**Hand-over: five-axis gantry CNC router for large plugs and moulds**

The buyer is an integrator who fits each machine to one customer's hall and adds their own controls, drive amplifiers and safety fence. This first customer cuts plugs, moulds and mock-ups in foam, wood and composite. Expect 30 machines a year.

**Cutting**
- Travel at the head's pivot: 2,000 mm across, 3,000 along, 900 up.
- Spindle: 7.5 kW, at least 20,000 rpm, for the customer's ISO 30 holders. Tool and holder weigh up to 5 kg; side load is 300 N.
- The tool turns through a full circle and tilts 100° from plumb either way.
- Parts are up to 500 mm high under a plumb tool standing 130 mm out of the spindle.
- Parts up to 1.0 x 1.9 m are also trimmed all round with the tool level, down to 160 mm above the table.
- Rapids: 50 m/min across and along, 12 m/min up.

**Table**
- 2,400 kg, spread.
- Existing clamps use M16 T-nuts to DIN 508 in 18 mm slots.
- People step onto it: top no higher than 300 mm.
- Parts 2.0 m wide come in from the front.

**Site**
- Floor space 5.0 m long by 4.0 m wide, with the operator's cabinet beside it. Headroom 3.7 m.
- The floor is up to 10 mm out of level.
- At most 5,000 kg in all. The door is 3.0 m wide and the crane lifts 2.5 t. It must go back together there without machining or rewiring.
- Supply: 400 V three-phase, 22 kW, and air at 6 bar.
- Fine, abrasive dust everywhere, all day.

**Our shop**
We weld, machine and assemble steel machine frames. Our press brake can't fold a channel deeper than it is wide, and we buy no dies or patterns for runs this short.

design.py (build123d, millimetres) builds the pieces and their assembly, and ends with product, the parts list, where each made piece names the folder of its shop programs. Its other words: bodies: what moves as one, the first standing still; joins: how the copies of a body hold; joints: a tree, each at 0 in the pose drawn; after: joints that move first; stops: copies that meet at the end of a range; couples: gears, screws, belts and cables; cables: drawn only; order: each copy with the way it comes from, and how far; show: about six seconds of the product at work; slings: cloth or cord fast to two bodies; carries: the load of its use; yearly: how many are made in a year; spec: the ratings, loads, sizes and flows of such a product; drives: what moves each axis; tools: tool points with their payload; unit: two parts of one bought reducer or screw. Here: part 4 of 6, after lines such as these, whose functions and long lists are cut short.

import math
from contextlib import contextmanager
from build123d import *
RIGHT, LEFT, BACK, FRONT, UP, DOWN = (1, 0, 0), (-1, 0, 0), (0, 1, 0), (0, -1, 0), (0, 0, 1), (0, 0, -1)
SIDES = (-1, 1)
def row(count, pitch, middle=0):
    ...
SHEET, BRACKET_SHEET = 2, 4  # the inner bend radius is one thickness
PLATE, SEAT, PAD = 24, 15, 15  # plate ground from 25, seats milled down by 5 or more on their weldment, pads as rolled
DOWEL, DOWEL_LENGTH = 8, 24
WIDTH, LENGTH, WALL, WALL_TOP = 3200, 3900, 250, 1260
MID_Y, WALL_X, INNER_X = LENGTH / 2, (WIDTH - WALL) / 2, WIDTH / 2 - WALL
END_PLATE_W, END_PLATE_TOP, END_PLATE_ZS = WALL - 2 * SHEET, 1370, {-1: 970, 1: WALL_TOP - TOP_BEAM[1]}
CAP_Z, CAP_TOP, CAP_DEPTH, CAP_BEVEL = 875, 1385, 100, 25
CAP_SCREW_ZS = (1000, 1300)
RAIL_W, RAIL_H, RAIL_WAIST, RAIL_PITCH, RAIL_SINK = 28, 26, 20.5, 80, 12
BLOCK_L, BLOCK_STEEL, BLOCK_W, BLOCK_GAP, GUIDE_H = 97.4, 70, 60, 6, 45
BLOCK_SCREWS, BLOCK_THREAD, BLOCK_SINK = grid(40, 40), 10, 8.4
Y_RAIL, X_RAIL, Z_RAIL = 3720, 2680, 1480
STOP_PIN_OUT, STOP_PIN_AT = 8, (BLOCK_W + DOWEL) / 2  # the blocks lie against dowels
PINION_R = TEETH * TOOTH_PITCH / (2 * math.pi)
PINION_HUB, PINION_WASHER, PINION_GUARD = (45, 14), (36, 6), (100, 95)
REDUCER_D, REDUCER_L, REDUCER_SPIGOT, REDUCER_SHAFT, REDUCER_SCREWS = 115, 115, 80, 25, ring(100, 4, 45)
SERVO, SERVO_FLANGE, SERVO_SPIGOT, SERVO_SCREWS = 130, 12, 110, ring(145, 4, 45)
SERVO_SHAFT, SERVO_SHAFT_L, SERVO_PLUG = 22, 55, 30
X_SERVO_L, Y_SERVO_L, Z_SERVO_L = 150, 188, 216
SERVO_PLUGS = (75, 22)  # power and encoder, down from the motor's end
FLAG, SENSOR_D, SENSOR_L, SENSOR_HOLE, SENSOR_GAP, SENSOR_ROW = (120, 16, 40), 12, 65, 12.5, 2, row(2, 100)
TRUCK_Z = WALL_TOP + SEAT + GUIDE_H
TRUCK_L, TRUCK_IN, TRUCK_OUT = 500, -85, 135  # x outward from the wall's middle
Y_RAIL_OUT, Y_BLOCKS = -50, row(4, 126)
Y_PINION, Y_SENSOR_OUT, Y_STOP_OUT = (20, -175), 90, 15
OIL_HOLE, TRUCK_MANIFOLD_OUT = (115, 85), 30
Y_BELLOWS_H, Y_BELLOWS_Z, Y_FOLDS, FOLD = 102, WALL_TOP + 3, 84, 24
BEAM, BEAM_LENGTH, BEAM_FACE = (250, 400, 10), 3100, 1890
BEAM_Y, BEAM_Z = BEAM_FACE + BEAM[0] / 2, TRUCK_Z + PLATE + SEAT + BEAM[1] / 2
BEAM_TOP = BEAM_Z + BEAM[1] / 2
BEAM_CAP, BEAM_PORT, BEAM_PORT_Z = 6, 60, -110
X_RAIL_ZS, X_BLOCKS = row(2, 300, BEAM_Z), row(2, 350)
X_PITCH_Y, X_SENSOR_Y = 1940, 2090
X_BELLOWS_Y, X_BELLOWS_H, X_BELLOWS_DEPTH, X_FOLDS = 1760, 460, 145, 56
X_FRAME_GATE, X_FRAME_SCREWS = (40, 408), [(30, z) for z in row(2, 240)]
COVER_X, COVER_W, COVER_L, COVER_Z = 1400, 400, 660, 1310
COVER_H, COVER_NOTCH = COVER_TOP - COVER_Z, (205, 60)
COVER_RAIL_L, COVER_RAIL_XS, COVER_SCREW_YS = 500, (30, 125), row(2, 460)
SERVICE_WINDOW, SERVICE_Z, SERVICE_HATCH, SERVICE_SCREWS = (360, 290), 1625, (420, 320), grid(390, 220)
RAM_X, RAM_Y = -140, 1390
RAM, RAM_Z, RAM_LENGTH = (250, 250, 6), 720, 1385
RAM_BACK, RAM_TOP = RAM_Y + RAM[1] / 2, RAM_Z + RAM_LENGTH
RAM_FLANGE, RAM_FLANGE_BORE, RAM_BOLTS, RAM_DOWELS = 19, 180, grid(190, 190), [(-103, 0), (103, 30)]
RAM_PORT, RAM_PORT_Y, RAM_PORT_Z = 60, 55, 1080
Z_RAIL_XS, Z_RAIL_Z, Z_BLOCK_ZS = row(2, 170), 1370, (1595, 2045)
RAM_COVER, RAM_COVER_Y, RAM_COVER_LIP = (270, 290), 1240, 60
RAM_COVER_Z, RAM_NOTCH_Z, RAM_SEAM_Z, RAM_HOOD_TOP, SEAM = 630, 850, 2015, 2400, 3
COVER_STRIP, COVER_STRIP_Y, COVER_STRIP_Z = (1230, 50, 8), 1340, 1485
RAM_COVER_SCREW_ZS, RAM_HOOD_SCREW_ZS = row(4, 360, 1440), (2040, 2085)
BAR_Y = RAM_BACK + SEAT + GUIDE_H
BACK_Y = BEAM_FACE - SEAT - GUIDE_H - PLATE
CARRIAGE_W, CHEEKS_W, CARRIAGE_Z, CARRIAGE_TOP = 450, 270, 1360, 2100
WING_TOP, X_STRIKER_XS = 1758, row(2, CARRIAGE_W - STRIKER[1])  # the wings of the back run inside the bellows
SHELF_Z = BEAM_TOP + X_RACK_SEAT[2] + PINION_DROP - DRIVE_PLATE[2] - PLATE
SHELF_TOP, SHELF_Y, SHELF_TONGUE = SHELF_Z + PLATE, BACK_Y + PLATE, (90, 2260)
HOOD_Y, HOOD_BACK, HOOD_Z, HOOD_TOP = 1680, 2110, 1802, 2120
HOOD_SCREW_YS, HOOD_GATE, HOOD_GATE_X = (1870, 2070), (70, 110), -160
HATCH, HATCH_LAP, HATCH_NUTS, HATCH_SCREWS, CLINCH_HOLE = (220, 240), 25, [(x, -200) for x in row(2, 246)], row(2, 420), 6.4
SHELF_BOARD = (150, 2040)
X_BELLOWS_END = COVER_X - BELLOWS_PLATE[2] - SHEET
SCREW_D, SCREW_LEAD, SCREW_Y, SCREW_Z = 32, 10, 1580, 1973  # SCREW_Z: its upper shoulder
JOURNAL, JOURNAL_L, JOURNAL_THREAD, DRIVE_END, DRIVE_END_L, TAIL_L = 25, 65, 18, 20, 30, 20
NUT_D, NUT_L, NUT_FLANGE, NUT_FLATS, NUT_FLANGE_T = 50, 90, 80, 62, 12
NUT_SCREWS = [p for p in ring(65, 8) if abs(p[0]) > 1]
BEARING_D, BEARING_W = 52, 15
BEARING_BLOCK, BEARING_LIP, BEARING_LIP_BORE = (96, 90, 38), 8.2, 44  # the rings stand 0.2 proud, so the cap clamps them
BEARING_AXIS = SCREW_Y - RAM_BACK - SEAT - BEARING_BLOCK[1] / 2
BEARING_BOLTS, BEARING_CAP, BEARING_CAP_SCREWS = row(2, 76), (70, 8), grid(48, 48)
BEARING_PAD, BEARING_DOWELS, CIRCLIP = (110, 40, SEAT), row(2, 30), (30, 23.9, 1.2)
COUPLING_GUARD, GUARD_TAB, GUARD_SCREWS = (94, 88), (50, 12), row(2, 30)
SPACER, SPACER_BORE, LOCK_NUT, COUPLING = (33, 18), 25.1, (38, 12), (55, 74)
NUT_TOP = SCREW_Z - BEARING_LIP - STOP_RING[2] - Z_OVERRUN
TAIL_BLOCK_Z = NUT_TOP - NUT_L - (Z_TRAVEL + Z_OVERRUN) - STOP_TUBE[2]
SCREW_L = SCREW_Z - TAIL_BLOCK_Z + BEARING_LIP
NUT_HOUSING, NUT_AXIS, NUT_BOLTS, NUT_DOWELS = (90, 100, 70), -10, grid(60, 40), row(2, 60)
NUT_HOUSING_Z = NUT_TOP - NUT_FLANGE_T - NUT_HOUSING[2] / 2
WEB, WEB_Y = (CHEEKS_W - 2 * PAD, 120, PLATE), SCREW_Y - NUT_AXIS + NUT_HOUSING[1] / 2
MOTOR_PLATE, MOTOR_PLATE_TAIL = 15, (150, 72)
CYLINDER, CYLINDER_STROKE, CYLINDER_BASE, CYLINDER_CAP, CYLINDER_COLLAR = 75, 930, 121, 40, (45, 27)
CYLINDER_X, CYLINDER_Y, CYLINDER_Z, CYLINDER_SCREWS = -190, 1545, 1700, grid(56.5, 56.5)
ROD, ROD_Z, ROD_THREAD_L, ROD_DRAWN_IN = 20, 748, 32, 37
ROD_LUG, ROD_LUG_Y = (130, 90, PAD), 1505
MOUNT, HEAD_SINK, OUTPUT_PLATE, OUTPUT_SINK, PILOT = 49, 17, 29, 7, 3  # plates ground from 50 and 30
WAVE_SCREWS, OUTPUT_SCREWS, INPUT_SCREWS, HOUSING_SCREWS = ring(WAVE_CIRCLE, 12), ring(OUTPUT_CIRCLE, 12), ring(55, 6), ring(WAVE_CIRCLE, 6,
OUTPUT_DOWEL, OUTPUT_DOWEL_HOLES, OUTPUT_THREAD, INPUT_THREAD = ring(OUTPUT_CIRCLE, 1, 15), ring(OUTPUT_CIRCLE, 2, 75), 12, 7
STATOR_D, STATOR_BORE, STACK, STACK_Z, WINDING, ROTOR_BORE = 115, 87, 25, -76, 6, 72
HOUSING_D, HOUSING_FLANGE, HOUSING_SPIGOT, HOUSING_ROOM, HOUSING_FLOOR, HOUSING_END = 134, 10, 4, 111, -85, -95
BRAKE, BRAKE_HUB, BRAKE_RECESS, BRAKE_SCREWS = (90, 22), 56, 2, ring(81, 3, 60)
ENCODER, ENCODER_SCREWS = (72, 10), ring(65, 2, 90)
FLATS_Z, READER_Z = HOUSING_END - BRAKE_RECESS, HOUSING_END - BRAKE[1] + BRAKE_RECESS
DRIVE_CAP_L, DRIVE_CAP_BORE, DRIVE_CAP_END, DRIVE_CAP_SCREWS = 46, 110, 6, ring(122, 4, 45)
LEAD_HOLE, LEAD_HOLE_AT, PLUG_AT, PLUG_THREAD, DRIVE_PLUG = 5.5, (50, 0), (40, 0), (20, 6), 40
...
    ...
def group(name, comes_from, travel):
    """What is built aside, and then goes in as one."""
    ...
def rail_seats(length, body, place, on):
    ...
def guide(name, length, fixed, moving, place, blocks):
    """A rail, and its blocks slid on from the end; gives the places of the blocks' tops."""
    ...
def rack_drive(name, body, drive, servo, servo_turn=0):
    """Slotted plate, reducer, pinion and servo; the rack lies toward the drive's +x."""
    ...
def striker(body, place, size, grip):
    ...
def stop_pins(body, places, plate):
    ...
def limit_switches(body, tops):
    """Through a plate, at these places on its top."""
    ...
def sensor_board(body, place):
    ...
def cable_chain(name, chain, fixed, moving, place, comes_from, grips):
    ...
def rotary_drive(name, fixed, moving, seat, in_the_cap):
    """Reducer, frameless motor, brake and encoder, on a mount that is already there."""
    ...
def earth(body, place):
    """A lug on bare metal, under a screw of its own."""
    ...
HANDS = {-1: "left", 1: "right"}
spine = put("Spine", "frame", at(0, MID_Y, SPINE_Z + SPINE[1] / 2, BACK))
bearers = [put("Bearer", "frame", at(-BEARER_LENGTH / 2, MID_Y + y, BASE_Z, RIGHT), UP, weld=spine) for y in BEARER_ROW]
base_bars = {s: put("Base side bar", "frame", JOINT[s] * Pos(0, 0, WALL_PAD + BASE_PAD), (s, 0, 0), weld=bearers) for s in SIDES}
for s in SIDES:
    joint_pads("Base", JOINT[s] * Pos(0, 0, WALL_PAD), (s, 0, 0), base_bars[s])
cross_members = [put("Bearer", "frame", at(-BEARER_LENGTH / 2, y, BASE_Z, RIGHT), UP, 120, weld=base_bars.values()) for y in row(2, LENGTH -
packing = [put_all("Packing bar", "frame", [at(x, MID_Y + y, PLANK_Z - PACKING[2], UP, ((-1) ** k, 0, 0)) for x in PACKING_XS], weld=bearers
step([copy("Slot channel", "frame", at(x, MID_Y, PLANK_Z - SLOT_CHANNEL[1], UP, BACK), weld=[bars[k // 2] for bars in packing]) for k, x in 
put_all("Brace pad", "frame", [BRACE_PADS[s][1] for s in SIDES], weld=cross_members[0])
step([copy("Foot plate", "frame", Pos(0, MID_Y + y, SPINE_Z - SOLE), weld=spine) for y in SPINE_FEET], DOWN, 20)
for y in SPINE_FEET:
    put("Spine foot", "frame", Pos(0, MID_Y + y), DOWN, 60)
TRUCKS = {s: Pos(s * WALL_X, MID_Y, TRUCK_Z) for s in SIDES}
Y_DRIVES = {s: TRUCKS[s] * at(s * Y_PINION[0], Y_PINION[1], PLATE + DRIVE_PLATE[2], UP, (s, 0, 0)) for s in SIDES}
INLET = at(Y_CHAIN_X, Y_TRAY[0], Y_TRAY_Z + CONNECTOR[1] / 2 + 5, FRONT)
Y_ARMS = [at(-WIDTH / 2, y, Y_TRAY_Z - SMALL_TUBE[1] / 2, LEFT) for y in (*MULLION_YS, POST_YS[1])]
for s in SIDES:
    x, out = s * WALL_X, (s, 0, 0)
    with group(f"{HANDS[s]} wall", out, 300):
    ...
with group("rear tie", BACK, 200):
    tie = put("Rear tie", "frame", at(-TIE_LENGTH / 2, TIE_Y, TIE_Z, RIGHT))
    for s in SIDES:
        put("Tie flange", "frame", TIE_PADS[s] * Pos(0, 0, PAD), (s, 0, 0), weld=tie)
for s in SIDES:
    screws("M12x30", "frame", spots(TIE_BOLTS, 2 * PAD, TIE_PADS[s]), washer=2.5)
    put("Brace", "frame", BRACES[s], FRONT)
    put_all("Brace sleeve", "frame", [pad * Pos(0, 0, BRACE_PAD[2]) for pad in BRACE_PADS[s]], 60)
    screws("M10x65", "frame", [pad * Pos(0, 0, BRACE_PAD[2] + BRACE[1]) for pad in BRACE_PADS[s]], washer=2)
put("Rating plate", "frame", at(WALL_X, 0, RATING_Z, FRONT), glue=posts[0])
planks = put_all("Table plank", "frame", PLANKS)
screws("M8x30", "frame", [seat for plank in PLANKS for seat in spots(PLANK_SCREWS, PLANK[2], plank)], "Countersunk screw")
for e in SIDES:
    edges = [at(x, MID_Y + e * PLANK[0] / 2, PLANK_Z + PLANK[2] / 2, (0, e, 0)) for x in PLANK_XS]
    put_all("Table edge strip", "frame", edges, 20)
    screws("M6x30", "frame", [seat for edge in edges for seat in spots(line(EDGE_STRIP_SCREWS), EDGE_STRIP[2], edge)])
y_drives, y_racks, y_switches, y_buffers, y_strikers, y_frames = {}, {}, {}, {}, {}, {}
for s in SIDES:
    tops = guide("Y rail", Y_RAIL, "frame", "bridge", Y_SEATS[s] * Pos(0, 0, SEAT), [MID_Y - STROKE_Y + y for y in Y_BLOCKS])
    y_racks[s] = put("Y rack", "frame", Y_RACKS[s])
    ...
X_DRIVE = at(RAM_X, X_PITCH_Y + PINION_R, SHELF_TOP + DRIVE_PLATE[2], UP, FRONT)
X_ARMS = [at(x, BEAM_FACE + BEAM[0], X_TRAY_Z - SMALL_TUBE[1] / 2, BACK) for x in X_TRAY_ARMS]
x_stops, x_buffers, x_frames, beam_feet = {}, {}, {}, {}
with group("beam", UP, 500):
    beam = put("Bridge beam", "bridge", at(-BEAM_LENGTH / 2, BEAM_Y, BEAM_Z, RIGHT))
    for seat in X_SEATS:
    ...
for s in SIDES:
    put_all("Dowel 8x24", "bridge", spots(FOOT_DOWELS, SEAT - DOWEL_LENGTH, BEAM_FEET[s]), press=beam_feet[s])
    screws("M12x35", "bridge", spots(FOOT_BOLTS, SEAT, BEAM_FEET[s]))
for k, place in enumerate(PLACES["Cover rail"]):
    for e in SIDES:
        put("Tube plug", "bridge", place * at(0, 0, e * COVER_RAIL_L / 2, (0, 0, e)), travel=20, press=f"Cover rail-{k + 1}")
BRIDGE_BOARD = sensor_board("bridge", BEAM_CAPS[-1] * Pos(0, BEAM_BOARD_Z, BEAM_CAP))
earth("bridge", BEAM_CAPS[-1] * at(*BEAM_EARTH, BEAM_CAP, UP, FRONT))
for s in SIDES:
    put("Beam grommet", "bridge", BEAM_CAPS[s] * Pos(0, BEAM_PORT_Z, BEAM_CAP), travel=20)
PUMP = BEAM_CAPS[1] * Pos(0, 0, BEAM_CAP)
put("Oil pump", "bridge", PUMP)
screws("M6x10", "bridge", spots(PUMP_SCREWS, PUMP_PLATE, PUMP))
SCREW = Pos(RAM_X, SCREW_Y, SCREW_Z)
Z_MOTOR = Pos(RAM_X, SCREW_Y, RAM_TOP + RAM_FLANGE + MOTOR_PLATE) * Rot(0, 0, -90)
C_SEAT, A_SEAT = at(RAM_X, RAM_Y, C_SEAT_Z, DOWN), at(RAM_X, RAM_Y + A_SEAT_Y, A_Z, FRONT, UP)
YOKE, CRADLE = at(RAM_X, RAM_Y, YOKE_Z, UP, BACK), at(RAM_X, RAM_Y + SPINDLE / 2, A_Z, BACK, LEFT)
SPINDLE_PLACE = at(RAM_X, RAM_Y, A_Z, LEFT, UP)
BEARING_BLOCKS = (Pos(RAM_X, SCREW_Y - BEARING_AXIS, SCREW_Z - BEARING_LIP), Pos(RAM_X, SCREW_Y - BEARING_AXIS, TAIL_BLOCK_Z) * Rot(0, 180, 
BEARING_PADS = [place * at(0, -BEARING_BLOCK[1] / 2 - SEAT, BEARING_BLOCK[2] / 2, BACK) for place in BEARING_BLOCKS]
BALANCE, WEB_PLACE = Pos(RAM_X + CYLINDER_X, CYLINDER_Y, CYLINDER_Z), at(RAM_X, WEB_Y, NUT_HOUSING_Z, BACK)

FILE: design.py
with group("ram and carriage", FRONT, 600):
    ram = put("Ram tube", "ram", Pos(RAM_X, RAM_Y, RAM_Z))
    flanges = [put("Ram flange", "ram", at(RAM_X, RAM_Y, z, end), weld=ram) for z, end in ((RAM_Z, DOWN), (RAM_TOP, UP))]
    z_seats = [at(RAM_X + x, RAM_BACK, Z_RAIL_Z, BACK, UP) for x in Z_RAIL_XS]
    pads = put_all("Bearing pad", "ram", BEARING_PADS, weld=ram)
    for seat in z_seats:
        rail_seats(Z_RAIL, "ram", seat, ram)
    for s in SIDES:
        put("Cover strip", "ram", at(RAM_X + s * RAM[0] / 2, COVER_STRIP_Y, COVER_STRIP_Z, (s, 0, 0), UP), weld=ram)
    put("Rod lug", "ram", at(RAM_X + ROD_LUG_X, ROD_LUG_Y, ROD_Z - PAD, UP, BACK), LEFT, weld=ram)
    z_tops = [top for seat in z_seats for top in guide("Z rail", Z_RAIL, "ram", "carriage", seat * Pos(0, 0, SEAT), [z - Z_RAIL_Z for z in Z_BLOCK_ZS])]

    for pad, place in zip(pads, BEARING_PADS):
        put_all("Dowel 8x24", "ram", spots(line(BEARING_DOWELS), SEAT - DOWEL_LENGTH / 2, place), press=pad)
    keyed = SCREW * Rot(0, 0, -90)
    with group("ball screw", BACK, 150):
        screw, ball_nut = step([copy("Ball screw", "z screw", keyed), copy("Ball nut", "carriage", Pos(RAM_X, SCREW_Y, NUT_TOP))])
        nut_housing = put("Nut housing", "carriage", Pos(RAM_X, SCREW_Y - NUT_AXIS, NUT_HOUSING_Z - NUT_HOUSING[2] / 2), DOWN, SCREW_L)
        screws("M8x25", "carriage", spots(NUT_SCREWS, NUT_TOP - SCREW_Z, SCREW))
        put_all("Dowel 8x24", "carriage", spots(line(NUT_DOWELS), -DOWEL_LENGTH / 2, WEB_PLACE), press=nut_housing)
        gaiter = put("Screw gaiter", "ram", Pos(RAM_X, SCREW_Y, TAIL_BLOCK_Z), DOWN, SCREW_L, glue=nut_housing)
        stop_rings = []
        for place, name, z, stop, cap, cap_z in ((BEARING_BLOCKS[0], "Thrust bearing", 0, "Stop ring", "Bearing cap", BEARING_LIP + 2 * BEARING_W),
                                                 (BEARING_BLOCKS[1], "Tail bearing", -SCREW_L - BEARING_W, "Stop tube", "Tail cap", BEARING_BLOCK[2])):
            axis = place * Pos(0, BEARING_AXIS)
            with group(f"{name.lower()} block", way(place), 170):
                housing = put("Bearing block", "ram", place)
                stop_rings.append(put(stop, "ram", axis * FLIP, glue=housing))
            step([copy(f"{name} outer ring", "ram", SCREW * Pos(0, 0, z)), copy(f"{name} inner ring", "z screw", SCREW * Pos(0, 0, z))], way(place), 110)
            if name == "Tail bearing":  # its outer ring slides as the screw grows
                JOINS.append([gaiter, housing, "glue"])
                put("Circlip", "z screw", axis * Pos(0, 0, BEARING_LIP + BEARING_W + 0.05), travel=30, snap=screw)
            put(cap, "ram", axis * Pos(0, 0, cap_z))
            screws("M6x20", "ram", spots(BEARING_CAP_SCREWS, cap_z + BEARING_CAP[1], axis))
        put("Bearing spacer", "z screw", SCREW * Pos(0, 0, 2 * BEARING_W))
        put("Bearing lock nut", "z screw", SCREW * Pos(0, 0, 2 * BEARING_W + SPACER[1]))
        put("Shaft key", "z screw", keyed * key_seat(DRIVE_END, SCREW_KEY_Z), FRONT, 20)
        put("Coupling", "z screw", keyed * Pos(0, 0, COUPLING_Z))
    screws("M10x100", "ram", [seat for pad in BEARING_PADS for seat in spots(line(BEARING_BOLTS), SEAT + BEARING_BLOCK[1], pad)])
    motor_plate = Pos(RAM_X, RAM_Y, RAM_TOP + RAM_FLANGE)
    put_all("Dowel 8x24", "ram", spots(RAM_DOWELS, -DOWEL_LENGTH / 2, motor_plate), press=flanges[1])
    with group("z motor plate", UP, 100):
        put("Z motor plate", "ram", motor_plate)
        put("Cable clamp", "ram", motor_plate * at(0, HANGER_Y, 0, DOWN), travel=20)
        earth("ram", motor_plate * at(*RAM_EARTH, MOTOR_PLATE, UP, LEFT))
    screws("M12x30", "ram", spots(RAM_BOLTS, MOTOR_PLATE, motor_plate))
    with group("z servo", UP, 80):
        z_servo = step([copy("Z servo", "ram", Z_MOTOR), copy("Z servo rotor", "z screw", Z_MOTOR)])
        put("Shaft key", "z screw", Z_MOTOR * key_seat(SERVO_SHAFT, SERVO_KEY_Z), FRONT, 20)
    screws("M8x25", "ram", spots(SERVO_SCREWS, SERVO_FLANGE, Z_MOTOR))
    screws("M6x16", "z screw", [keyed * Pos(0, 0, COUPLING_Z) * tap * Pos(0, 0, 16 - (COUPLING[0] - d) / 2) for tap, d in zip(COUPLING_TAPS, (DRIVE_END, SERVO_SHAFT))], "Set screw")
    put("Coupling guard", "ram", at(RAM_X, RAM_BACK + SEAT + BEARING_BLOCK[1] + SHEET, GUARD_Z, UP, LEFT), BACK)
    screws("M5x10", "ram", spots(line(GUARD_SCREWS), SEAT + BEARING_BLOCK[1] + SHEET, BEARING_PADS[0]), "Button screw")

    with group("carriage", BACK, 200):
        back = put("Carriage back", "carriage", at(RAM_X, SHELF_Y, CARRIAGE_Z, FRONT))
        cheeks = step([copy("Carriage cheek", "carriage", at(RAM_X + x - PAD / 2, BAR_Y + PLATE, CARRIAGE_Z, RIGHT), weld=back) for x in row(2, CHEEKS_W - PAD)], FRONT)
        put("Carriage web", "carriage", WEB_PLACE, FRONT, weld=cheeks)
        bars = [put("Block bar", "carriage", at(RAM_X + s * BLOCK_BAR_X, BAR_Y, BLOCK_BAR_Z, BACK, (0, 0, s)), FRONT, weld=cheek) for s, cheek in zip(SIDES, cheeks)]
        shelf = put("Carriage shelf", "carriage", Pos(RAM_X, SHELF_Y, SHELF_Z), BACK, weld=back)
        put("Pinion guard", "carriage", at(RAM_X, X_PITCH_Y + PINION_R + PINION_GUARD[0] / 2, BEAM_TOP + SEAM, UP, LEFT), DOWN, weld=shelf)
        put("Cylinder shelf", "carriage", BALANCE * Pos(0, 0, -PAD), LEFT, weld=[cheeks[0], bars[0]])
        stop_pins("carriage", [at(RAM_X + x, SHELF_Y, X_RAIL_ZS[1] + STOP_PIN_AT, BACK) for x in X_BLOCKS], back)
        stop_pins("carriage", spots(Z_STOP_PINS, 0, PLACES["Block bar"][1], DOWN), bars[1])  # the right rail leads, and the left blocks follow it
        x_strikers = {s: striker("carriage", at(RAM_X + x, SHELF_Y, BEAM_Z, BACK, UP), "M12x45", PLATE) for s, x in zip(SIDES, X_STRIKER_XS)}
        put("Oil nozzle", "carriage", at(RAM_X + NOZZLE_AT, X_PITCH_Y, SHELF_Z, DOWN), travel=20)
        manifold = at(RAM_X, SHELF_Y, MANIFOLD_Z, BACK)
        put("Oil manifold", "carriage", manifold)
        screws("M5x25", "carriage", spots(line(MANIFOLD_SCREWS), MANIFOLD[2], manifold))
    screws("M8x35", "carriage", [seat for top in z_tops for seat in spots(BLOCK_SCREWS, PLATE, top)], washer=1.6)
    screws("M10x40", "carriage", spots(NUT_BOLTS, PLATE, WEB_PLACE))

    put_all("Dowel 8x24", "ram", spots(RAM_DOWELS, -MOUNT - DOWEL_LENGTH / 2, C_SEAT), press=flanges[0])
    with group("c drive", DOWN, 150):
        put("Head plate", "ram", C_SEAT * Pos(0, 0, -MOUNT))
        c_drive = rotary_drive("c", "ram", "yoke", C_SEAT, "Liner bush")
    screws("M12x50", "ram", spots(RAM_BOLTS, -HEAD_SINK, C_SEAT))
    with group("yoke", DOWN, 60):
        arm = put("Yoke arm", "yoke", A_SEAT * Pos(0, 0, -MOUNT))
        a_drive = rotary_drive("a", "yoke", "head", A_SEAT, "Cap plug")
        put_all("Dowel 8x24", "yoke", [YOKE * Pos(A_SEAT_Y + MOUNT / 2, y, -DOWEL_LENGTH / 2) for y in ARM_DOWELS], press=arm)
        yoke_plate = put("Yoke plate", "yoke", YOKE)
        screws("M12x35", "yoke", [YOKE * Pos(A_SEAT_Y + MOUNT / 2, y, OUTPUT_PLATE - ARM_SINK) for y in ARM_BOLTS])
        put_all("Dowel 8x24", "yoke", spots(OUTPUT_DOWEL, OUTPUT_PLATE - PILOT - DOWEL_LENGTH / 2, YOKE), press=yoke_plate)
        put_all("Cable clamp", "yoke", [YOKE * at(s * CABLE_CLAMP[2], 0, 0, DOWN) for s in SIDES], 20)
    screws("M6x30", "yoke", spots(OUTPUT_SCREWS, OUTPUT_SINK, YOKE, DOWN))
    with group("liner", DOWN, LINER_L + 10):  # the bush in the cap holds it true while its glue sets
        liner = put("Cable liner", "yoke", YOKE, glue=yoke_plate)
        for end in (FLIP, Pos(0, 0, LINER_L)):
            put("Edge bush", "yoke", YOKE * end, travel=20, press=liner)
    by_path((0, 0, -LINER_L - 60), (YOKE_W, 0, 0))
    with group("cradle", FRONT, 190):
        cradle = put("Spindle cradle", "head", CRADLE)
        put_all("Dowel 8x24", "head", spots(OUTPUT_DOWEL, OUTPUT_PLATE - PILOT - DOWEL_LENGTH / 2, CRADLE), press=cradle)
        put_all("Dowel 8x24", "head", spots(line(SPINDLE_DOWELS), DOWEL_LENGTH - SPINDLE_KEYWAY[2] + 0.5, CRADLE, DOWN), press=cradle)
    screws("M6x30", "head", spots(OUTPUT_SCREWS, OUTPUT_SINK, CRADLE, DOWN))
    spindle = step([copy(f"Spindle {part}", "tool" if part == "shaft" else "head", SPINDLE_PLACE) for part in ("motor", "shaft", "terminal box", "cowl")], FRONT, 200)
    screws("M8x35", "head", spots(SPINDLE_SCREWS, OUTPUT_PLATE - SPINDLE_SINK, CRADLE))
    x_switches = limit_switches("carriage", [Pos(RAM_X + x, X_SENSOR_Y, SHELF_TOP) for x in SENSOR_ROW])
by_path((0, -2, 0), (0, 0, 60), (0, -600, 0))  # by crane, over the rack, until its dowels rest on the upper blocks
x_block_seats = [seat for top in x_tops for seat in spots(BLOCK_SCREWS, PLATE, top)]
put_all("Washer M8", "carriage", x_block_seats)
by_path((0, -50, 0), (0, 0, 1000))
screws("M8x35", "carriage", [seat * Pos(0, 0, 1.6) for seat in x_block_seats])
x_drive = rack_drive("x", "carriage", X_DRIVE, "X servo", -90)
CARRIAGE_BOARD = sensor_board("carriage", Pos(RAM_X + SHELF_BOARD[0], SHELF_BOARD[1], SHELF_TOP))
earth("carriage", at(RAM_X + SHELF_EARTH[0], SHELF_Y + SHELF_EARTH[1], SHELF_TOP, UP, BACK))
holder = put("Tool holder", "tool", SPINDLE_PLACE * Pos(0, 0, SPINDLE_NOSE), press=spindle[1])  # a sprung drawbar pulls it into the taper and air frees it
cutter = put("Cutter", "tool", SPINDLE_PLACE * Pos(0, 0, TOOL_REACH - CUTTER[1]), press=holder)  # the collet grips it

# ---------------------------------------------------------------- Covers, balance cylinder and chains
Z_CHAIN_PLACE = at(RAM_X + Z_CHAIN_X, Z_CHAIN_Y, HOOD_TOP + Z_BRACKET_AXIS, RIGHT, UP)
Y_CHAIN_PLACE, X_CHAIN_PLACE = at(Y_CHAIN_X, Y_CHAIN_Y, Y_CHAIN_Z, RIGHT), at(X_CHAIN_X, X_CHAIN_Y, X_CHAIN_Z, FRONT)
ON_FORK = at(0, -FORK_OUT, -Z_BRACKET_AXIS, UP, FRONT)
HOOD = at(RAM_X, HOOD_BACK, HOOD_Z, FRONT)
with group("ram cover", FRONT, 320):
    ram_cover = put("Ram cover", "ram", Pos(RAM_X, RAM_COVER_Y, RAM_COVER_Z))
    put("Ram cover side", "ram", at(RAM_X - RAM_COVER[0] / 2, RAM_COVER_Y, RAM_COVER_Z, RIGHT), LEFT, weld=ram_cover)
    put("Grommet", "ram", Pos(RAM_X, RAM_COVER_Y) * ram_side(1, RAM_Y + RAM_PORT_Y, RAM_PORT_Z), travel=20)
    put("Z chain bracket", "ram", Z_CHAIN_PLACE * chain_pins(Z_CHAIN)[-1] * ON_FORK, weld=ram_cover)
with group("ram hood", FRONT, 320):
    ram_hood = put("Ram hood", "ram", Pos(RAM_X, RAM_COVER_Y, RAM_SEAM_Z))
    put("Ram hood side", "ram", at(RAM_X - RAM_COVER[0] / 2, RAM_COVER_Y, RAM_SEAM_Z, RIGHT), LEFT, weld=ram_hood)
    put("Ram hood lid", "ram", at(RAM_X, RAM_COVER_Y + RAM_COVER[1], RAM_HOOD_TOP - SHEET, UP, LEFT), weld=ram_hood)
cheek_frames = {}
for s in SIDES:
    screws("M5x10", "ram", [Pos(RAM_X, RAM_COVER_Y) * ram_side(s, COVER_STRIP_Y, z) for z in (*RAM_COVER_SCREW_ZS, *RAM_HOOD_SCREW_ZS)], "Button screw", washer=1)
    frame = at(RAM_X + s * CHEEKS_W / 2, X_BELLOWS_Y, BEAM_Z, (s, 0, 0))
    cheek_frames[s] = put("X bellows frame", "carriage", frame)
    by_path((0, -10, 0), (s * 150, 0, 0), (0, -150, 0))
    screws("M5x10", "carriage", spots(X_FRAME_SCREWS, SHEET, frame), "Button screw")
step([copy("Balance cylinder", "carriage", BALANCE), copy("Balance rod", "ram", BALANCE * Pos(0, 0, ROD_Z - CYLINDER_Z))], UP, 1000)
screws("M8x30", "carriage", spots(CYLINDER_SCREWS, -PAD, BALANCE, DOWN))
for down in (0, 8):  # nut and lock nut
    put("Rod nut", "ram", BALANCE * Pos(0, 0, ROD_Z - PAD - CYLINDER_Z - down) * FLIP, travel=30)

for seats in cable_chain("X chain", X_CHAIN, "bridge", "carriage", X_CHAIN_PLACE, RIGHT, (("M5x8", SHEET), ("M5x30", PLATE))):
    screws(*seats)
y_chain_screws = cable_chain("Y chain", Y_CHAIN, "frame", "bridge", Y_CHAIN_PLACE, BACK, (("M5x8", SHEET), ("M5x10", BRACKET_SHEET)))
bracket = at(-WALL_X - TRUCK_OUT, Y_BRACKET_Y, TRUCK_Z + PLATE - Y_BRACKET[1], UP, LEFT)
put("Y chain bracket", "bridge", bracket, LEFT, 130)
screws("M6x16", "bridge", [bracket * at(BRACKET_SHEET, y, Y_BRACKET[1] - PLATE / 2, RIGHT) for y in Y_BRACKET_SCREWS])
for seats in y_chain_screws:
    screws(*seats)
with group("carriage hood", UP, 340):
    hood = put("Carriage hood", "carriage", HOOD)
    put("Carriage hood front", "carriage", HOOD * Pos(0, 0, HOOD_BACK - HOOD_Y - SHEET), weld=hood)
    put("Z chain bracket", "carriage", at(RAM_X + Z_CHAIN_X, Z_CHAIN_Y + FORK_OUT, HOOD_TOP, UP, BACK), weld=hood)
    put_all("Clinch nut", "carriage", spots(HATCH_NUTS, HOOD_TOP - SHEET, Pos(RAM_X, HOOD_BACK), DOWN), 10, press=hood)
    put("Grommet", "carriage", Pos(RAM_X + Z_CHAIN_X, ROOF_PORT_Y, HOOD_TOP), travel=20)
for s in SIDES:
    screws("M5x10", "carriage", [at(RAM_X + s * (CARRIAGE_W / 2 + SHEET), y, SHELF_Z + PLATE / 2, (s, 0, 0)) for y in HOOD_SCREW_YS], "Button screw")
hatch = Pos(RAM_X, HOOD_BACK, SHELF_Z)
put("Carriage hatch", "carriage", hatch, UP, 340)
screws("M5x10", "carriage", spots(HATCH_NUTS, HOOD_TOP + SHEET - SHELF_Z, hatch), "Button screw")
screws("M5x10", "carriage", [hatch * at(x, SHEET, PLATE / 2, BACK) for x in HATCH_SCREWS], "Button screw")
for seats in cable_chain("Z chain", Z_CHAIN, "carriage", "ram", Z_CHAIN_PLACE, RIGHT, (("M5x10", BRACKET_SHEET),) * 2):
    screws(*seats)

SLINGS = [[gaiter, "ram", "carriage"]]
X_BELLOWS_L = {s: X_BELLOWS_END - s * RAM_X - CHEEKS_W / 2 - SHEET for s in SIDES}
for s in SIDES:
    place = at(s * X_BELLOWS_END, X_BELLOWS_Y + X_BELLOWS_DEPTH, BEAM_Z, (-s, 0, 0), (0, 0, -s))
    SLINGS.append([put(f"{HANDS[s].title()} X bellows", "bridge", place, FRONT, 150, glue=[cheek_frames[s], x_frames[s]]), "bridge", "carriage"])
    for e, name in zip(SIDES, ("Y bellows", "Rear Y bellows")):
        place = at(s * WALL_X, MID_Y + e * (TRUCK_L / 2 + SHEET), Y_BELLOWS_Z, (0, e, 0), (-e, 0, 0))
        SLINGS.append([put(name, "bridge", place, UP, 110, glue=[y_frames[s, e, "bridge"], y_frames[s, e, "frame"]]), "frame", "bridge"])
    cover = at(s * COVER_X, MID_Y, COVER_Z, (s, 0, 0), (0, s, 0))
    with group(f"{HANDS[s]} end cover", UP, 520):
        end_cover = put("End cover", "bridge", cover)
        outer_side = put("End cover outer side", "bridge", cover * Pos(0, 0, COVER_W - SHEET), weld=end_cover)
        put("End cover inner side", "bridge", at(s * (COVER_X + SHEET / 2) - SHEET / 2, MID_Y, COVER_Z + COVER_NOTCH[1], RIGHT), (-s, 0, 0), weld=end_cover)
        service = cover * Pos(0, SERVICE_Z - COVER_Z, COVER_W)
        put_all("Clinch nut", "bridge", spots(SERVICE_SCREWS, -SHEET, service, DOWN), 10, press=outer_side)
        put("Service hatch", "bridge", service, travel=20)
        screws("M5x10", "bridge", spots(SERVICE_SCREWS, SHEET, service), "Button screw")
    screws("M5x10", "bridge", [cover * at(y, COVER_H, x, BACK) for x in COVER_RAIL_XS for y in COVER_SCREW_YS], "Button screw")
    cap = at(s * WALL_X + END_PLATE_W / 2, 0, CAP_Z, LEFT, FRONT)
    with group(f"{HANDS[s]} wall cap", FRONT, 100):
        wall_cap = put("Wall cap", "frame", cap)
        put("Wall cap side", "frame", cap * Pos(0, 0, -SHEET), RIGHT, weld=wall_cap)
        put("Wall cap side", "frame", cap * Pos(0, 0, END_PLATE_W), LEFT, weld=wall_cap)
    for e in SIDES:
        screws("M5x10", "frame", [at(s * WALL_X + e * WALL / 2, -PAD / 2, z, (e, 0, 0)) for z in CAP_SCREW_ZS], "Button screw")
for k, place in enumerate(Y_ARMS + X_ARMS):
    put("Tube plug", "frame" if k < len(Y_ARMS) else "bridge", place * Pos(0, 0, TRAY_ARM_L), travel=20, press=f"Tray arm-{k + 1}")
put("Connector", "frame", INLET * Pos(0, 0, CONNECTOR_PLATE[2]), travel=30)
screws("M4x14", "frame", spots(CONNECTOR_SCREWS, 0, INLET, DOWN))
earth("frame", INLET * at(*EARTH_AT, 0, DOWN, FRONT))
AIR = INLET * Pos(0, AIR_UNIT_Z, CONNECTOR_PLATE[2])
put("Air unit", "frame", AIR)
screws("M5x16", "frame", spots(line(AIR_UNIT_SCREWS), -CONNECTOR_PLATE[2], AIR, DOWN))
RELEASE = INLET * at(*VALVE_AT, 0, DOWN, LEFT)
put("Release valve", "frame", RELEASE, travel=30)
screws("M4x30", "frame", spots(VALVE_SCREWS, VALVE[2], RELEASE))

# ---------------------------------------------------------------- Cabinet housing
CABINET = Pos(*CABINET_AT) * Rot(0, 0, CABINET_TURN)
CABINET_SIDE = CABINET * at(CABINET_W / 2 - SHEET, 0, 0, RIGHT)
SOCKET, FILTER_FAN = CABINET_SIDE * at(*SOCKET_AT, SHEET, UP, BACK), CABINET_SIDE * Pos(*FAN_AT, SHEET)
MAIN_SWITCH, MAINS = CABINET_SIDE * Pos(*SWITCH_AT, SHEET), CABINET * at(MAINS_AT[0], CABINET_D, MAINS_AT[1], BACK)
DOOR_FACES = {name: CABINET * place * Pos(0, 0, DOOR_DEPTH) for name, (place, _) in DOORS.items()}
SCREEN_PLACE = DOOR_FACES["Screen door"] * Pos(SCREEN_X, 0)
DOOR_LOCKS = {"Lower door": ("Long lock cam", LOCK_X), "Upper door": ("Long lock cam", LOCK_X), "Screen door": ("Short lock cam", SCREEN_LOCK_X)}
CABINET_LUG = CABINET_SIDE * at(*CABINET_EARTH, -2, DOWN, LEFT)
HINGES = {name: [CABINET * place * at(HINGE_X, y, HINGE_AXIS, BACK) for y in row(2, height - 2 * HINGE_IN)] for name, (place, height) in DOORS.items()}
doors, locks = {}, {}


def through_the_door(name, places, *detour):
    path = [way(places[0], (0, 0, 20)), *detour, way(CABINET, (-CABINET_W / 2, 0, 0)), way(CABINET, (0, -CABINET_D, 0))]
    BENCH[-1].append({"put": [copy(name, "frame", place) for place in places], "path": path})


with group("cabinet", LEFT, 300):
    front = put("Cabinet front", "frame", CABINET)
    sides = [put("Cabinet right side", "frame", CABINET_SIDE, weld=front),
             put("Cabinet left side", "frame", CABINET_SIDE * Pos(0, 0, SHEET - CABINET_W), way(CABINET, LEFT), weld=front)]
    put("Earth stud", "frame", CABINET_LUG * Pos(0, 0, -2), weld=sides[0])
    with group("keyboard box", way(CABINET, BACK), CABINET_D):
        floor = CABINET * Pos(0, SHEET, KEYBOARD_DOOR[0] - KEYBOARD_BOX[2] / 2)
        keyboard_box = put("Keyboard box", "frame", floor, weld=front)
        for z, comes_from in ((0, DOWN), (KEYBOARD_BOX[2] - SHEET, UP)):
            put("Keyboard shelf", "frame", floor * Pos(0, 0, z), comes_from, 20, weld=[keyboard_box, front])
    shell = put("Cabinet shell", "frame", CABINET, way(CABINET, BACK), CABINET_D + 20, weld=sides)
    for k in range(4):
        put("Plinth tube", "frame", CABINET * Pos(0, CABINET_D / 2) * Rot(0, 0, 90 * k) * at(-(PLINTH_L + PLINTH[0]) / 2, -PLINTH_L / 2, PLINTH[1] / 2, RIGHT), DOWN, weld=shell)
    step([copy("Hinge pin half", "frame", pin * Rot(0, 0, 90), weld=sides[1]) for pins in HINGES.values() for pin in pins], way(CABINET, LEFT), 30)
    # housing and doors are coated bare, each with its hinge halves on, and only then fitted out
    for name, place, seats in (("Filter fan", FILTER_FAN, FAN_SCREWS), ("Connector", SOCKET, CONNECTOR_SCREWS)):
        put(name, "frame", place, travel=60)
        through_the_door("Cap screw M4x8", spots(seats, -SHEET, place, DOWN))
    main_switch = step([copy("Main switch", "frame", MAIN_SWITCH), copy("Switch handle", "main switch", MAIN_SWITCH)], way(MAIN_SWITCH), 70)
    through_the_door("Cap screw M4x8", spots(SWITCH_SCREWS, -SHEET, MAIN_SWITCH, DOWN))
    put("Mains gland", "frame", MAINS, travel=20)
    through_the_door("Gland nut", [MAINS * Pos(0, 0, -SHEET) * FLIP])
    through_the_door("Earth lug", [CABINET_LUG])
    through_the_door("Lock washer", [CABINET_LUG * Pos(0, 0, EARTH_LUG[2])])
    through_the_door("Earth nut", [CABINET_LUG * Pos(0, 0, EARTH_LUG[2] + LOCK_WASHER[2])])
    catch = CABINET * DOORS["Keyboard door"][0] * Pos(MAGNET_X, 0)
    put("Door magnet", "frame", catch)
    through_the_door("Cap screw M4x8", [catch * at(0, 0, -SHEET, DOWN)], [0, 0, UPPER_DOOR[0] - KEYBOARD_DOOR[0]])
    for name, pins in HINGES.items():
        body, face = name.lower(), DOOR_FACES[name]
        with group(body, way(face), 100):
            door = put(name, body, face * FLIP)
            sockets = step([copy("Hinge socket half", body, pin, weld=door) for pin in pins], way(face, LEFT), 30)
            if name in DOOR_LOCKS:
                cam, x = DOOR_LOCKS[name]
                lock, latch = face * Pos(x, 0), f"{body} lock"
                locks[body] = (lock, step([copy("Door lock", body, lock), copy("Lock handle", latch, lock)], way(face), 50))
                put("Panel nut", body, lock * Pos(0, 0, -SHEET) * FLIP, travel=50)
                put(cam, latch, lock * Pos(0, 0, -LOCK_DEPTH) * FLIP, travel=20)
                screws("M6x8", latch, [lock * Pos(0, 0, -LOCK_DEPTH - CAM[1]) * FLIP])
            if name == "Lower door":
                for button, spot in zip(("Start button", "Stop button"), BUTTONS):
                    put(button, body, face * Pos(*spot), travel=50)
                    put("Panel nut", body, face * Pos(*spot, -SHEET) * FLIP, travel=50)
            if name == "Screen door":
                put("Screen", body, SCREEN_PLACE, travel=60)
                screws("M4x8", body, spots(SCREEN_SCREWS, -SHEET, SCREEN_PLACE, DOWN))
        past_the_cam = [(-CAM_GRIP - 1, 0, 0)] * (name in DOOR_LOCKS)
        by_path(*[way(face, move) for move in ((0, HINGE_PIN[1] + 1, 0), *past_the_cam, (0, 0, 100))])  # hung on its pins
        # a set screw in each pin's groove keeps the door on, and brakes it so that it stays open
        drags = screws("M4x6", body, [pin * HINGE_TAP * Pos(0, 0, 6 - HINGE_WALL) for pin in pins], "Set screw")
        doors[body] = (pins[0], door, [drags[0], sockets[0].replace("socket", "pin")])


# ================================================================ Cables and hoses; a way is a list of corners, (body, point)
CABLES = []
POWER, FEEDBACK, HYBRID, SIGNAL, SENSOR = (10, "#d9701e rubber"), (7, "#3f8a4a rubber"), (13, "black rubber"), (6, "grey rubber"), (4, "black rubber")
SPINDLE_POWER, AIR_HOSE, PILOT_HOSE, OIL_LINE, EARTH_WIRE = (12, "black rubber"), (10, "#2f6fc0 plastic"), (6, "#2f6fc0 plastic"), (4, "#d8cfa0 plastic"), (6, "#9fb52a plastic")
STRAIGHT = 70  # run of a cable out of its plug


def on(body, *corners):
    return [(body, Vector(*corner)) for corner in corners]

def into(body, plug, straight=STRAIGHT):
    """The last two corners before a plug whose z looks at its cable."""
    return on(body, point(plug, 0, 0, straight), point(plug))


def cable(kind, *ways):
    """Joins ways into one cable, and rounds its corners."""
    (d, finish), (bodies, corners) = kind, zip(*sum(ways, []))
    legs = [b - a for a, b in zip(corners, corners[1:])]
    turns = [0, *[math.tan(math.radians(a.get_angle(b)) / 2) for a, b in zip(legs, legs[1:])], 0]
    room = [(leg.length - 0.5) / max(a + b, 1e-6) for leg, a, b in zip(legs, turns, turns[1:])]
    tight = 3.5 * (max(d, POWER[0]) if d >= SIGNAL[0] else d)  # what runs in the chains bends together
    backs = [0, *[turn * min(tight if turn > 0.3 else 15 * d, a, b) for turn, a, b in zip(turns[1:], room, room[1:])], 0]
    through = []
    for k, leg in enumerate(legs):
        heading = leg.normalized()
        for body, spot in ((bodies[k], corners[k] + heading * backs[k]), (bodies[k + 1], corners[k + 1] - heading * backs[k + 1])):
            if not through or math.dist(through[-1][1], tuple(spot)) > 1:
                through.append([body, [round(v, 2) for v in spot], [round(v, 4) for v in heading]])
    CABLES.append({"d": d, "finish": finish, "through": through})


def lane(corners, column, tier):
    """A way side by side with the given one, whose columns start out along x."""
    headings = [(b[1] - a[1]).normalized() for a, b in zip(corners, corners[1:])]
    shift, beside = Vector(RIGHT) * column * LANE[0] + Vector(RIGHT).cross(headings[0]) * tier * LANE[1], []
    for (body, corner), a, b in zip(corners, headings[:1] + headings, headings + headings[-1:]):
        slide = shift.dot(b) / (1 + a.dot(b))
        beside.append((body, corner + shift - a * slide))
        shift -= (a + b) * slide
    return beside


def through_chain(chain, place, fixed, moving):
    pins = [point(place * pin) for pin in chain_pins(chain)]
    return on(fixed, pins[0], *pins[chain[1]:chain[1] + BEND_LINKS + 1]) + on(moving, pins[-1])


def servo_plug(flange, length, k):
    return flange * at(SERVO / 2 + SERVO_PLUG, 0, length - SERVO_PLUGS[k], RIGHT)


def board_plug(board, spot):
    return board * Pos(*spot, BOARD_PLUG_H)


RISER_Y, PORT_Z, GATE_X, GATE_Z, ALLEY_Y = Y_BRACKET_Y - 130, BEAM_Z + BEAM_PORT_Z, RAM_X + HOOD_GATE_X, SHELF_TOP + 70, SHELF_Y + 45
TO_BRIDGE = (on("frame", *[point(INLET, 0, 0, CONNECTOR_PLATE[2] - CONNECTOR_BEHIND - y) for y in (0, STRAIGHT)], (Y_CHAIN_X, Y_TRAY[0] + 400, Y_CHAIN_Z))
             + through_chain(Y_CHAIN, Y_CHAIN_PLACE, "frame", "bridge") + on("bridge", (Y_CHAIN_X, RISER_Y, Y_CHAIN_Z + CHAIN_SPAN)))
TO_TRAY = TO_BRIDGE + on("bridge", (Y_CHAIN_X, RISER_Y, X_CHAIN_Z), (Y_CHAIN_X, X_CHAIN_Y, X_CHAIN_Z))
TO_HOOD = (TO_TRAY + through_chain(X_CHAIN, X_CHAIN_PLACE, "bridge", "carriage")
           + on("carriage", (GATE_X, X_CHAIN_Y, X_CHAIN_Z + CHAIN_SPAN), (GATE_X, X_CHAIN_Y, GATE_Z), (GATE_X, HOOD_BACK - 45, GATE_Z)))
TO_RAM = (TO_HOOD + on("carriage", (GATE_X, ALLEY_Y, GATE_Z), *[(RAM_X + Z_CHAIN_X, y, z) for y, z in ((ALLEY_Y, GATE_Z), (ALLEY_Y, GATE_Z + 80), (Z_CHAIN_Y, HOOD_TOP - 30))])
          + through_chain(Z_CHAIN, Z_CHAIN_PLACE, "carriage", "ram") + on("ram", *[(RAM_X + x, RAM_Y + RAM_PORT_Y, RAM_PORT_Z) for x in (Z_CHAIN_X, RAM[0] / 2)]))
HANG, HANG_Z = 55, RAM_TOP + RAM_FLANGE - ARM_PORT_DOWN + LANE[0] / 2
UP_THE_RAM = TO_RAM[:-1] + on("ram", *[(RAM_X + HANG, RAM_Y + RAM_PORT_Y, z) for z in (RAM_PORT_Z, HANG_Z - 300)])
TO_HEAD = UP_THE_RAM + on("ram", *[(RAM_X + x, RAM_Y + RAM_PORT_Y, z) for x, z in ((HANG, HANG_Z), (-HANG, HANG_Z), (-HANG, HANG_Z - 150))])


def trunk(to, column, tier):
    return lane(TO_HEAD, column, tier)[:len(to)]


def through_beam(y, z, reach):
    return on("bridge", *[(s * reach, BEAM_Y + y, PORT_Z + z) for s in SIDES])


for k, kind in enumerate((POWER, FEEDBACK)):
    left, right = (into("bridge", servo_plug(Y_DRIVES[s] * Pos(0, 0, REDUCER_L), Y_SERVO_L, k), 115 + 15 * k) for s in SIDES)
    riser = trunk(TO_BRIDGE, -3, 1 - k)
    cable(kind, riser, on("bridge", (riser[-1][1].X, riser[-1][1].Y, left[0][1].Z)), left)
    beam_way = TO_BRIDGE + on("bridge", (Y_CHAIN_X, RISER_Y, PORT_Z), *[(x, BEAM_Y + 3 * LANE[0], PORT_Z) for x in (Y_CHAIN_X, right[0][1].X)])
    cable(kind, lane(beam_way, 3, 1 - k), right)
    plug = into("carriage", servo_plug(X_DRIVE * Rot(0, 0, -90) * Pos(0, 0, REDUCER_L), X_SERVO_L, k), 95 + 15 * k)
    cable(kind, trunk(TO_HOOD, -2, -k), plug)
    plug = into("ram", servo_plug(Z_MOTOR, Z_SERVO_L, k), 89 + LANE[0] * k)
    cable(kind, trunk(UP_THE_RAM, -1, k - 1), on("ram", (RAM_X, plug[0][1].Y, HANG_Z - 160 + 100 * k)), plug)

# To the head: all four lines hang 1.5 m from the top of the ram, so C twists them by 145 degrees a metre; the spindle's three then take A in a loop
ROTARY_PLUG, UNDER_YOKE = at(*PLUG_AT, HOUSING_END - DRIVE_CAP_L - DRIVE_PLUG, DOWN), YOKE_Z - ARM_PORT_DOWN


def through_c(x, y, z):
    return on("ram", (RAM_X + x, RAM_Y + y, RAM_PORT_Z - 150)) + on("yoke", (RAM_X + x, RAM_Y + y, UNDER_YOKE + z))


plug = into("ram", C_SEAT * ROTARY_PLUG)
cable(HYBRID, lane(TO_RAM[:-1] + on("ram", (plug[0][1].X, RAM_Y + RAM_PORT_Y, RAM_PORT_Z)), 1, -1), plug)
for drive in (c_drive, a_drive):  # leads of winding, brake and encoder
    pins_z, brake_z = HOUSING_END - DRIVE_CAP_L + PLUG_THREAD[1], HOUSING_END - BRAKE[1]
    for d, *corners in ((4, (*LEAD_HOLE_AT, STACK_Z - WINDING), (*LEAD_HOLE_AT, brake_z), (47, 0, pins_z)), (3, (41, 5, brake_z), (41, 5, pins_z)),
                        (3, (34, 0, READER_Z - ENCODER[1]), (34, 0, pins_z))):
        cable((d, "black rubber"), on(drive["on"], *[point(drive["seat"], *corner) for corner in corners]))
last, behind, aside = into("yoke", A_SEAT * ROTARY_PLUG, 48), RAM_Y + A_SEAT_Y + MOUNT + 40, RAM_X + YOKE_W / 2
along_the_housing = on("yoke", (RAM_X + 3, behind, UNDER_YOKE), (aside, behind, A_Z + 15), (aside, last[0][1].Y, A_Z + 15))
cable(HYBRID, trunk(TO_HEAD, 1, 1), through_c(3, 4, -2), along_the_housing, last)
VALVE_SUPPLY, VALVE_WORK, VALVE_COIL = (RELEASE * Pos(0, y, VALVE[2]) for y in VALVE_PORTS)
FROM_THE_VALVE = into("frame", VALVE_WORK)[::-1] + trunk(TO_HEAD, 0, 1)[2:]
GLAND_Y, GLAND_Z = -(SPINDLE + SPINDLE_BOX[1]) / 2, SPINDLE_BOX_Z - SPINDLE_GLAND
for kind, run, (x, y, z), port, ahead, reach in ((SPINDLE_POWER, trunk(TO_HEAD, 0, 0), (-2.5, -7.5, -6), (0, GLAND_Y + 4, GLAND_Z), -140, 95),
                                                 (SIGNAL, trunk(TO_HEAD, 1, 0), (6.5, -6, 0), (0, GLAND_Y - 7, GLAND_Z), -151, 95),
                                                 (PILOT_HOSE, FROM_THE_VALVE, (-11.5, 1.5, 2), DRAWBAR_PORT, -125, 60)):
    last, low = into("head", SPINDLE_PLACE * at(*port, DOWN), reach), A_Z - 115
    loop = on("yoke", *[(u, RAM_Y + ahead, w) for u, w in ((RAM_X + x, UNDER_YOKE + z), (RAM_X - 25, low), (last[0][1].X, low))])
    cable(kind, run, through_c(x, y, z), loop, last)

# Switches and their boards
plug = into("bridge", board_plug(BRIDGE_BOARD, BOARD_TRUNK), 130)
riser = trunk(TO_BRIDGE, -3, -1)
cable(SIGNAL, riser, on("bridge", (riser[-1][1].X, riser[-1][1].Y, plug[0][1].Z)), plug)
cable(SIGNAL, trunk(TO_HOOD, 2, -1), into("carriage", board_plug(CARRIAGE_BOARD, BOARD_TRUNK), 25))
for k, s in enumerate(SIDES):
    cable(SENSOR, into("bridge", y_switches[-1][k], 25)[::-1], on("bridge", point(y_switches[-1][k], -20, 0, 130)),
          into("bridge", board_plug(BRIDGE_BOARD, BOARD_INPUTS[1 - k]), 20))
    cable(SENSOR, into("bridge", y_switches[1][k], 25)[::-1], through_beam(-10 * (k + 1), -LANE[1], BEAM_LENGTH / 2 + 60 + 6 * k)[::-1],
          into("bridge", board_plug(BRIDGE_BOARD, BOARD_INPUTS[2 + k]), 35))
    cable(SENSOR, into("carriage", x_switches[k], 35)[::-1], into("carriage", board_plug(CARRIAGE_BOARD, BOARD_INPUTS[k]), 45))
    plug = into("carriage", board_plug(CARRIAGE_BOARD, BOARD_INPUTS[3 - k]), 16)
    x, y, z = RAM_X + CYLINDER_X - 12 - 6 * k, SHELF_Y + 10 + 6 * k, plug[0][1].Z
    switch = into("carriage", BALANCE * at(0, CYLINDER / 2 + 4, CYLINDER_SWITCH_ZS[k], BACK), 16)[::-1]
    down_the_barrel = on("carriage", (x, switch[1][1].Y, CYLINDER_Z + CYLINDER_SWITCH_ZS[0])) * k
    cable(SENSOR, switch, down_the_barrel,
          on("carriage", (x, HOOD_Y + 30, CYLINDER_Z + CYLINDER_SWITCH_ZS[0]), (x, HOOD_Y + 30, z), (x, y, z), (plug[0][1].X, y, z)), plug)

# Air, oil and earth
plug = into("carriage", BALANCE * at(0, CYLINDER / 2, CYLINDER_PORT_ZS[0], BACK), 160)
hose = trunk(TO_HOOD, 2, 1)
cable(AIR_HOSE, into("frame", AIR * at(0, 0, -AIR_FITTING, DOWN))[::-1], hose[2:], on("carriage", (plug[0][1].X, plug[0][1].Y, hose[-1][1].Z)), plug)
cable(PILOT_HOSE, into("frame", AIR * at(0, AIR_BRANCH, -AIR_FITTING, DOWN), 32)[::-1], into("frame", VALVE_SUPPLY, 30))
cable(SENSOR, into("frame", INLET * at(3 * LANE[0], 19, CONNECTOR_PLATE[2] - CONNECTOR_BEHIND, DOWN), 42)[::-1], into("frame", VALVE_COIL, 25))
PUMP_PORTS = [PUMP * at(PUMP_OUTLET[0], PUMP_OUTLET[1], PUMP_OUTLET[2] + z, RIGHT) for z in row(4, 16)]
plug = into("bridge", PUMP_PORTS[3])
cable(SIGNAL, lane(beam_way[:-1] + on("bridge", (plug[0][1].X, BEAM_Y + 3 * LANE[0], PORT_Z)), 3, -1), on("bridge", (plug[0][1].X, plug[0][1].Y, PORT_Z + LANE[1])), plug)
for k, s in enumerate((1, -1, 0)):
    feed = into("bridge", PUMP_PORTS[k], 40)[::-1]
    feed += on("bridge", (feed[1][1].X, feed[1][1].Y, PORT_Z + 6 * (k - 1))) + through_beam(1.5 * LANE[0], 6 * (k - 1), feed[1][1].X)[::-1] * (k > 0)
    if s:  # through the truck to its manifold, which meters the rack and each block
        z, edge, cap = -TRUCK_MANIFOLD[2] / 2, TRUCK_MANIFOLD_OUT - TRUCK_MANIFOLD[1] / 2, Y_RAIL_OUT + BLOCK_W / 2 - 1
        main = [OIL_HOLE, (TRUCK_MANIFOLD_OUT, OIL_HOLE[1]), (TRUCK_MANIFOLD_OUT, TRUCK_MANIFOLD[0] / 2)]
        cable(OIL_LINE, feed, on("bridge", point(TRUCKS[s], s * OIL_HOLE[0], OIL_HOLE[1], PLATE + 40), *[point(TRUCKS[s], s * x, y, z) for x, y in main]))
        x, y = Y_PINION[0] + PINION_R, Y_PINION[1] + NOZZLE_AT
        branches = [[(edge - 15, TRUCK_OUTLETS[0]), (edge - 15, y + 35), (x, y + 35), (x, y + NOZZLE[0] / 2)]]
        for outlet, y, end, x in zip(TRUCK_OUTLETS[1:], Y_BLOCKS, (1, -1, 1, -1), (-1, -7, -7, -1)):
            port = y + end * (BLOCK_L + BLOCK_STEEL) / 4
            branches.append([(x, outlet), (x, port), (cap, port)])
        for outlet, branch in zip(TRUCK_OUTLETS, branches):
            cable(OIL_LINE, on("bridge", *[point(TRUCKS[s], s * x, y, z) for x, y in ((edge, outlet), *branch)]))
    else:  # by the X chain to the manifold
        run, plug = trunk(TO_HOOD, 2, 0)[len(TO_TRAY):], manifold * at(-MANIFOLD[0] / 2, 0, MANIFOLD[2] / 2, LEFT)
        cable(OIL_LINE, feed, on("bridge", (feed[-1][1].X, run[0][1].Y, run[0][1].Z)), run, on("carriage", (GATE_X, plug.position.Y, run[-1][1].Z)),
              into("carriage", plug, plug.position.X - GATE_X))


def from_manifold(x, *corners):
    cable(OIL_LINE, on("carriage", *[(RAM_X + u, v, w) for u, v, w in ((x, OUTLET_Y, MANIFOLD_Z - MANIFOLD[1] / 2), *corners)]))


def forward_from_manifold(x, *corners):
    from_manifold(x, *[(x, y, NUT_HOUSING_Z + 15) for y in (OUTLET_Y, OIL_Y)], *corners)


OUTLET_Y, OIL_Y, OVER_WEB, OIL_PORT = SHELF_Y + MANIFOLD[2] / 2, BACK_Y - 25, NUT_HOUSING_Z + WEB[1] / 2 + 15, (GUIDE_H - RAIL_H) / 2
x, y, z = SHELF_OIL_WAY[0], SHELF_Y + SHELF_OIL_WAY[1], SHELF_Z - NOZZLE_INLET
from_manifold(x, (x, OUTLET_Y, SHELF_TOP + 50), (x, y, SHELF_TOP + 15), (x, y, z), (NOZZLE_AT, y, z), (NOZZLE_AT, X_PITCH_Y - NOZZLE[0] / 2, z))
x, y, z = -x, SCREW_Y + NUT_FLATS / 2, NUT_TOP - NUT_FLANGE_T / 2
forward_from_manifold(x, (x, OIL_Y, OVER_WEB), (x, y + 18, OVER_WEB), (x, y + 18, z), (x, y, z))
for s, x in zip(SIDES, Z_RAIL_XS):
    outlets, z_port, x_port = MANIFOLD_OUTLETS[::s][-4:], BAR_Y - OIL_PORT, SHELF_Y + OIL_PORT
    for outlet, z, end, middle in zip(outlets[1::-1], (BLOCK_BAR_Z + z for z in BAR_OIL_WAYS), SIDES, Z_BLOCK_ZS):
        forward_from_manifold(outlet, (outlet, OIL_Y, z), (x, WEB_Y, z), (x, z_port, z), (x, z_port, middle - end * BLOCK_L / 2))
    for outlet, window_z, rail_z in zip(outlets[2:], row(2, 12, Z_BLOCK_ZS[0]), X_RAIL_ZS):
        forward_from_manifold(outlet, (outlet, OIL_Y, window_z), (x, OIL_Y, window_z), (x, x_port, window_z), (x, x_port, rail_z),
                              (s * (X_BLOCKS[1] - BLOCK_L / 2), x_port, rail_z))

LUG_END = at(EARTH_LUG[1], 0, 3.5, RIGHT)
cable(EARTH_WIRE, into("frame", INLET * at(-3 * LANE[0], 19, CONNECTOR_PLATE[2] - CONNECTOR_BEHIND, DOWN), 40)[::-1], on("frame", point(EARTHS["frame"], 85, 0, 50)),
      into("frame", EARTHS["frame"] * LUG_END, 20))
run, lug = trunk(TO_TRAY, -2, 1)[:-1], into("bridge", EARTHS["bridge"] * LUG_END, 40)
cable(EARTH_WIRE, run, on("bridge", (run[-1][1].X, lug[0][1].Y, lug[0][1].Z)), lug)
run, lug = trunk(TO_HOOD, -1, 1), into("carriage", EARTHS["carriage"] * LUG_END, 40)
cable(EARTH_WIRE, run, on("carriage", (lug[0][1].X, lug[0][1].Y, run[-1][1].Z)), lug)
lug, x, y = into("ram", EARTHS["ram"] * LUG_END, 40), RAM_X - 1.5 * LANE[0], RAM_Y
over = lug[0][1] + Vector(0, 0, STRAIGHT)
cable(EARTH_WIRE, trunk(UP_THE_RAM, 0, -1), on("ram", (x, y, HANG_Z - 200), (x, y, over.Z), over), lug)
cable(EARTH_WIRE, into("frame", SOCKET * at(0, -15, -CONNECTOR_BEHIND, DOWN), 35)[::-1], on("frame", point(CABINET_LUG, 80, 0, 46)), into("frame", CABINET_LUG * LUG_END, 20))

# One conduit carries all of it over the floor to the cabinet
ends = [INLET * at(0, -CONNECTOR[1] / 2, CONNECTOR_PLATE[2] + CONNECTOR[2] / 2, FRONT), SOCKET * at(-CONNECTOR[0] / 2, 0, CONNECTOR[2] / 2, LEFT)]
CONDUIT = (54, "black plastic")
cable(CONDUIT, *[into("frame", end, end.position.Z - CONDUIT[0] / 2)[::s] for s, end in zip(SIDES, ends)])
PANEL_UNITS = [*[("lower door", DOOR_FACES["Lower door"] * Pos(*spot)) for spot in BUTTONS], ("screen door", SCREEN_PLACE), ("frame", FILTER_FAN)]
for x, (body, unit) in zip(row(4, 20), PANEL_UNITS):
    round_the_box = on("frame", *[point(CABINET, -KEYBOARD_BOX[1], KEYBOARD_BOX[1] + 20, KEYBOARD_DOOR[0] + s * KEYBOARD_BOX[2]) for s in SIDES]) * (body == "screen door")
    past_the_hinge = on("frame", point(CABINET, 2 * DOOR_LAP - DOOR_W / 2, 120 + x, unit.position.Z - 150)) * (body != "frame")
    cable(SIGNAL, into("frame", SOCKET * at(x, 0, -CONNECTOR_BEHIND, DOWN), 90 - x)[::-1], round_the_box, past_the_hinge, into(body, unit * at(0, 0, -PANEL_BEHIND, DOWN)))
# The mains goes straight to the main switch; the controller, which is left out, stands between this and the socket
MAINS_CABLE = (18, "grey rubber")
LINE_SIDE, LOAD_SIDE = (MAIN_SWITCH * at(0, y, -SWITCH_BEHIND, DOWN) for y in (12, -12))
cable(MAINS_CABLE, into("frame", MAINS * at(0, 0, MAINS_GLAND_L, DOWN), 160)[::-1], into("frame", LINE_SIDE, 160))
cable(MAINS_CABLE, into("frame", LOAD_SIDE, 75)[::-1], into("frame", SOCKET * at(0, 13, -CONNECTOR_BEHIND, DOWN), 75))


def placed(name, piece):
    return [place * piece for place in PLACES[name]]


if __name__ == "__main__":
    assembly = Compound(children=[
        *placed("Spine", make_spine()),  # Spine
        *placed("Bearer", make_bearer()),  # Bearer
        *placed("Base side bar", make_base_side_bar()),  # Base side bar
        *placed("Base joint pad", make_base_joint_pad()),  # Base joint pad
        *placed("Base corner pad", make_base_corner_pad()),  # Base corner pad
        *placed("Packing bar", make_packing_bar()),  # Packing bar
        *placed("Slot channel", make_slot_channel()),  # Slot channel
        *placed("Brace pad", make_brace_pad()),  # Brace pad
        *placed("Foot plate", make_foot_plate()),  # Foot plate
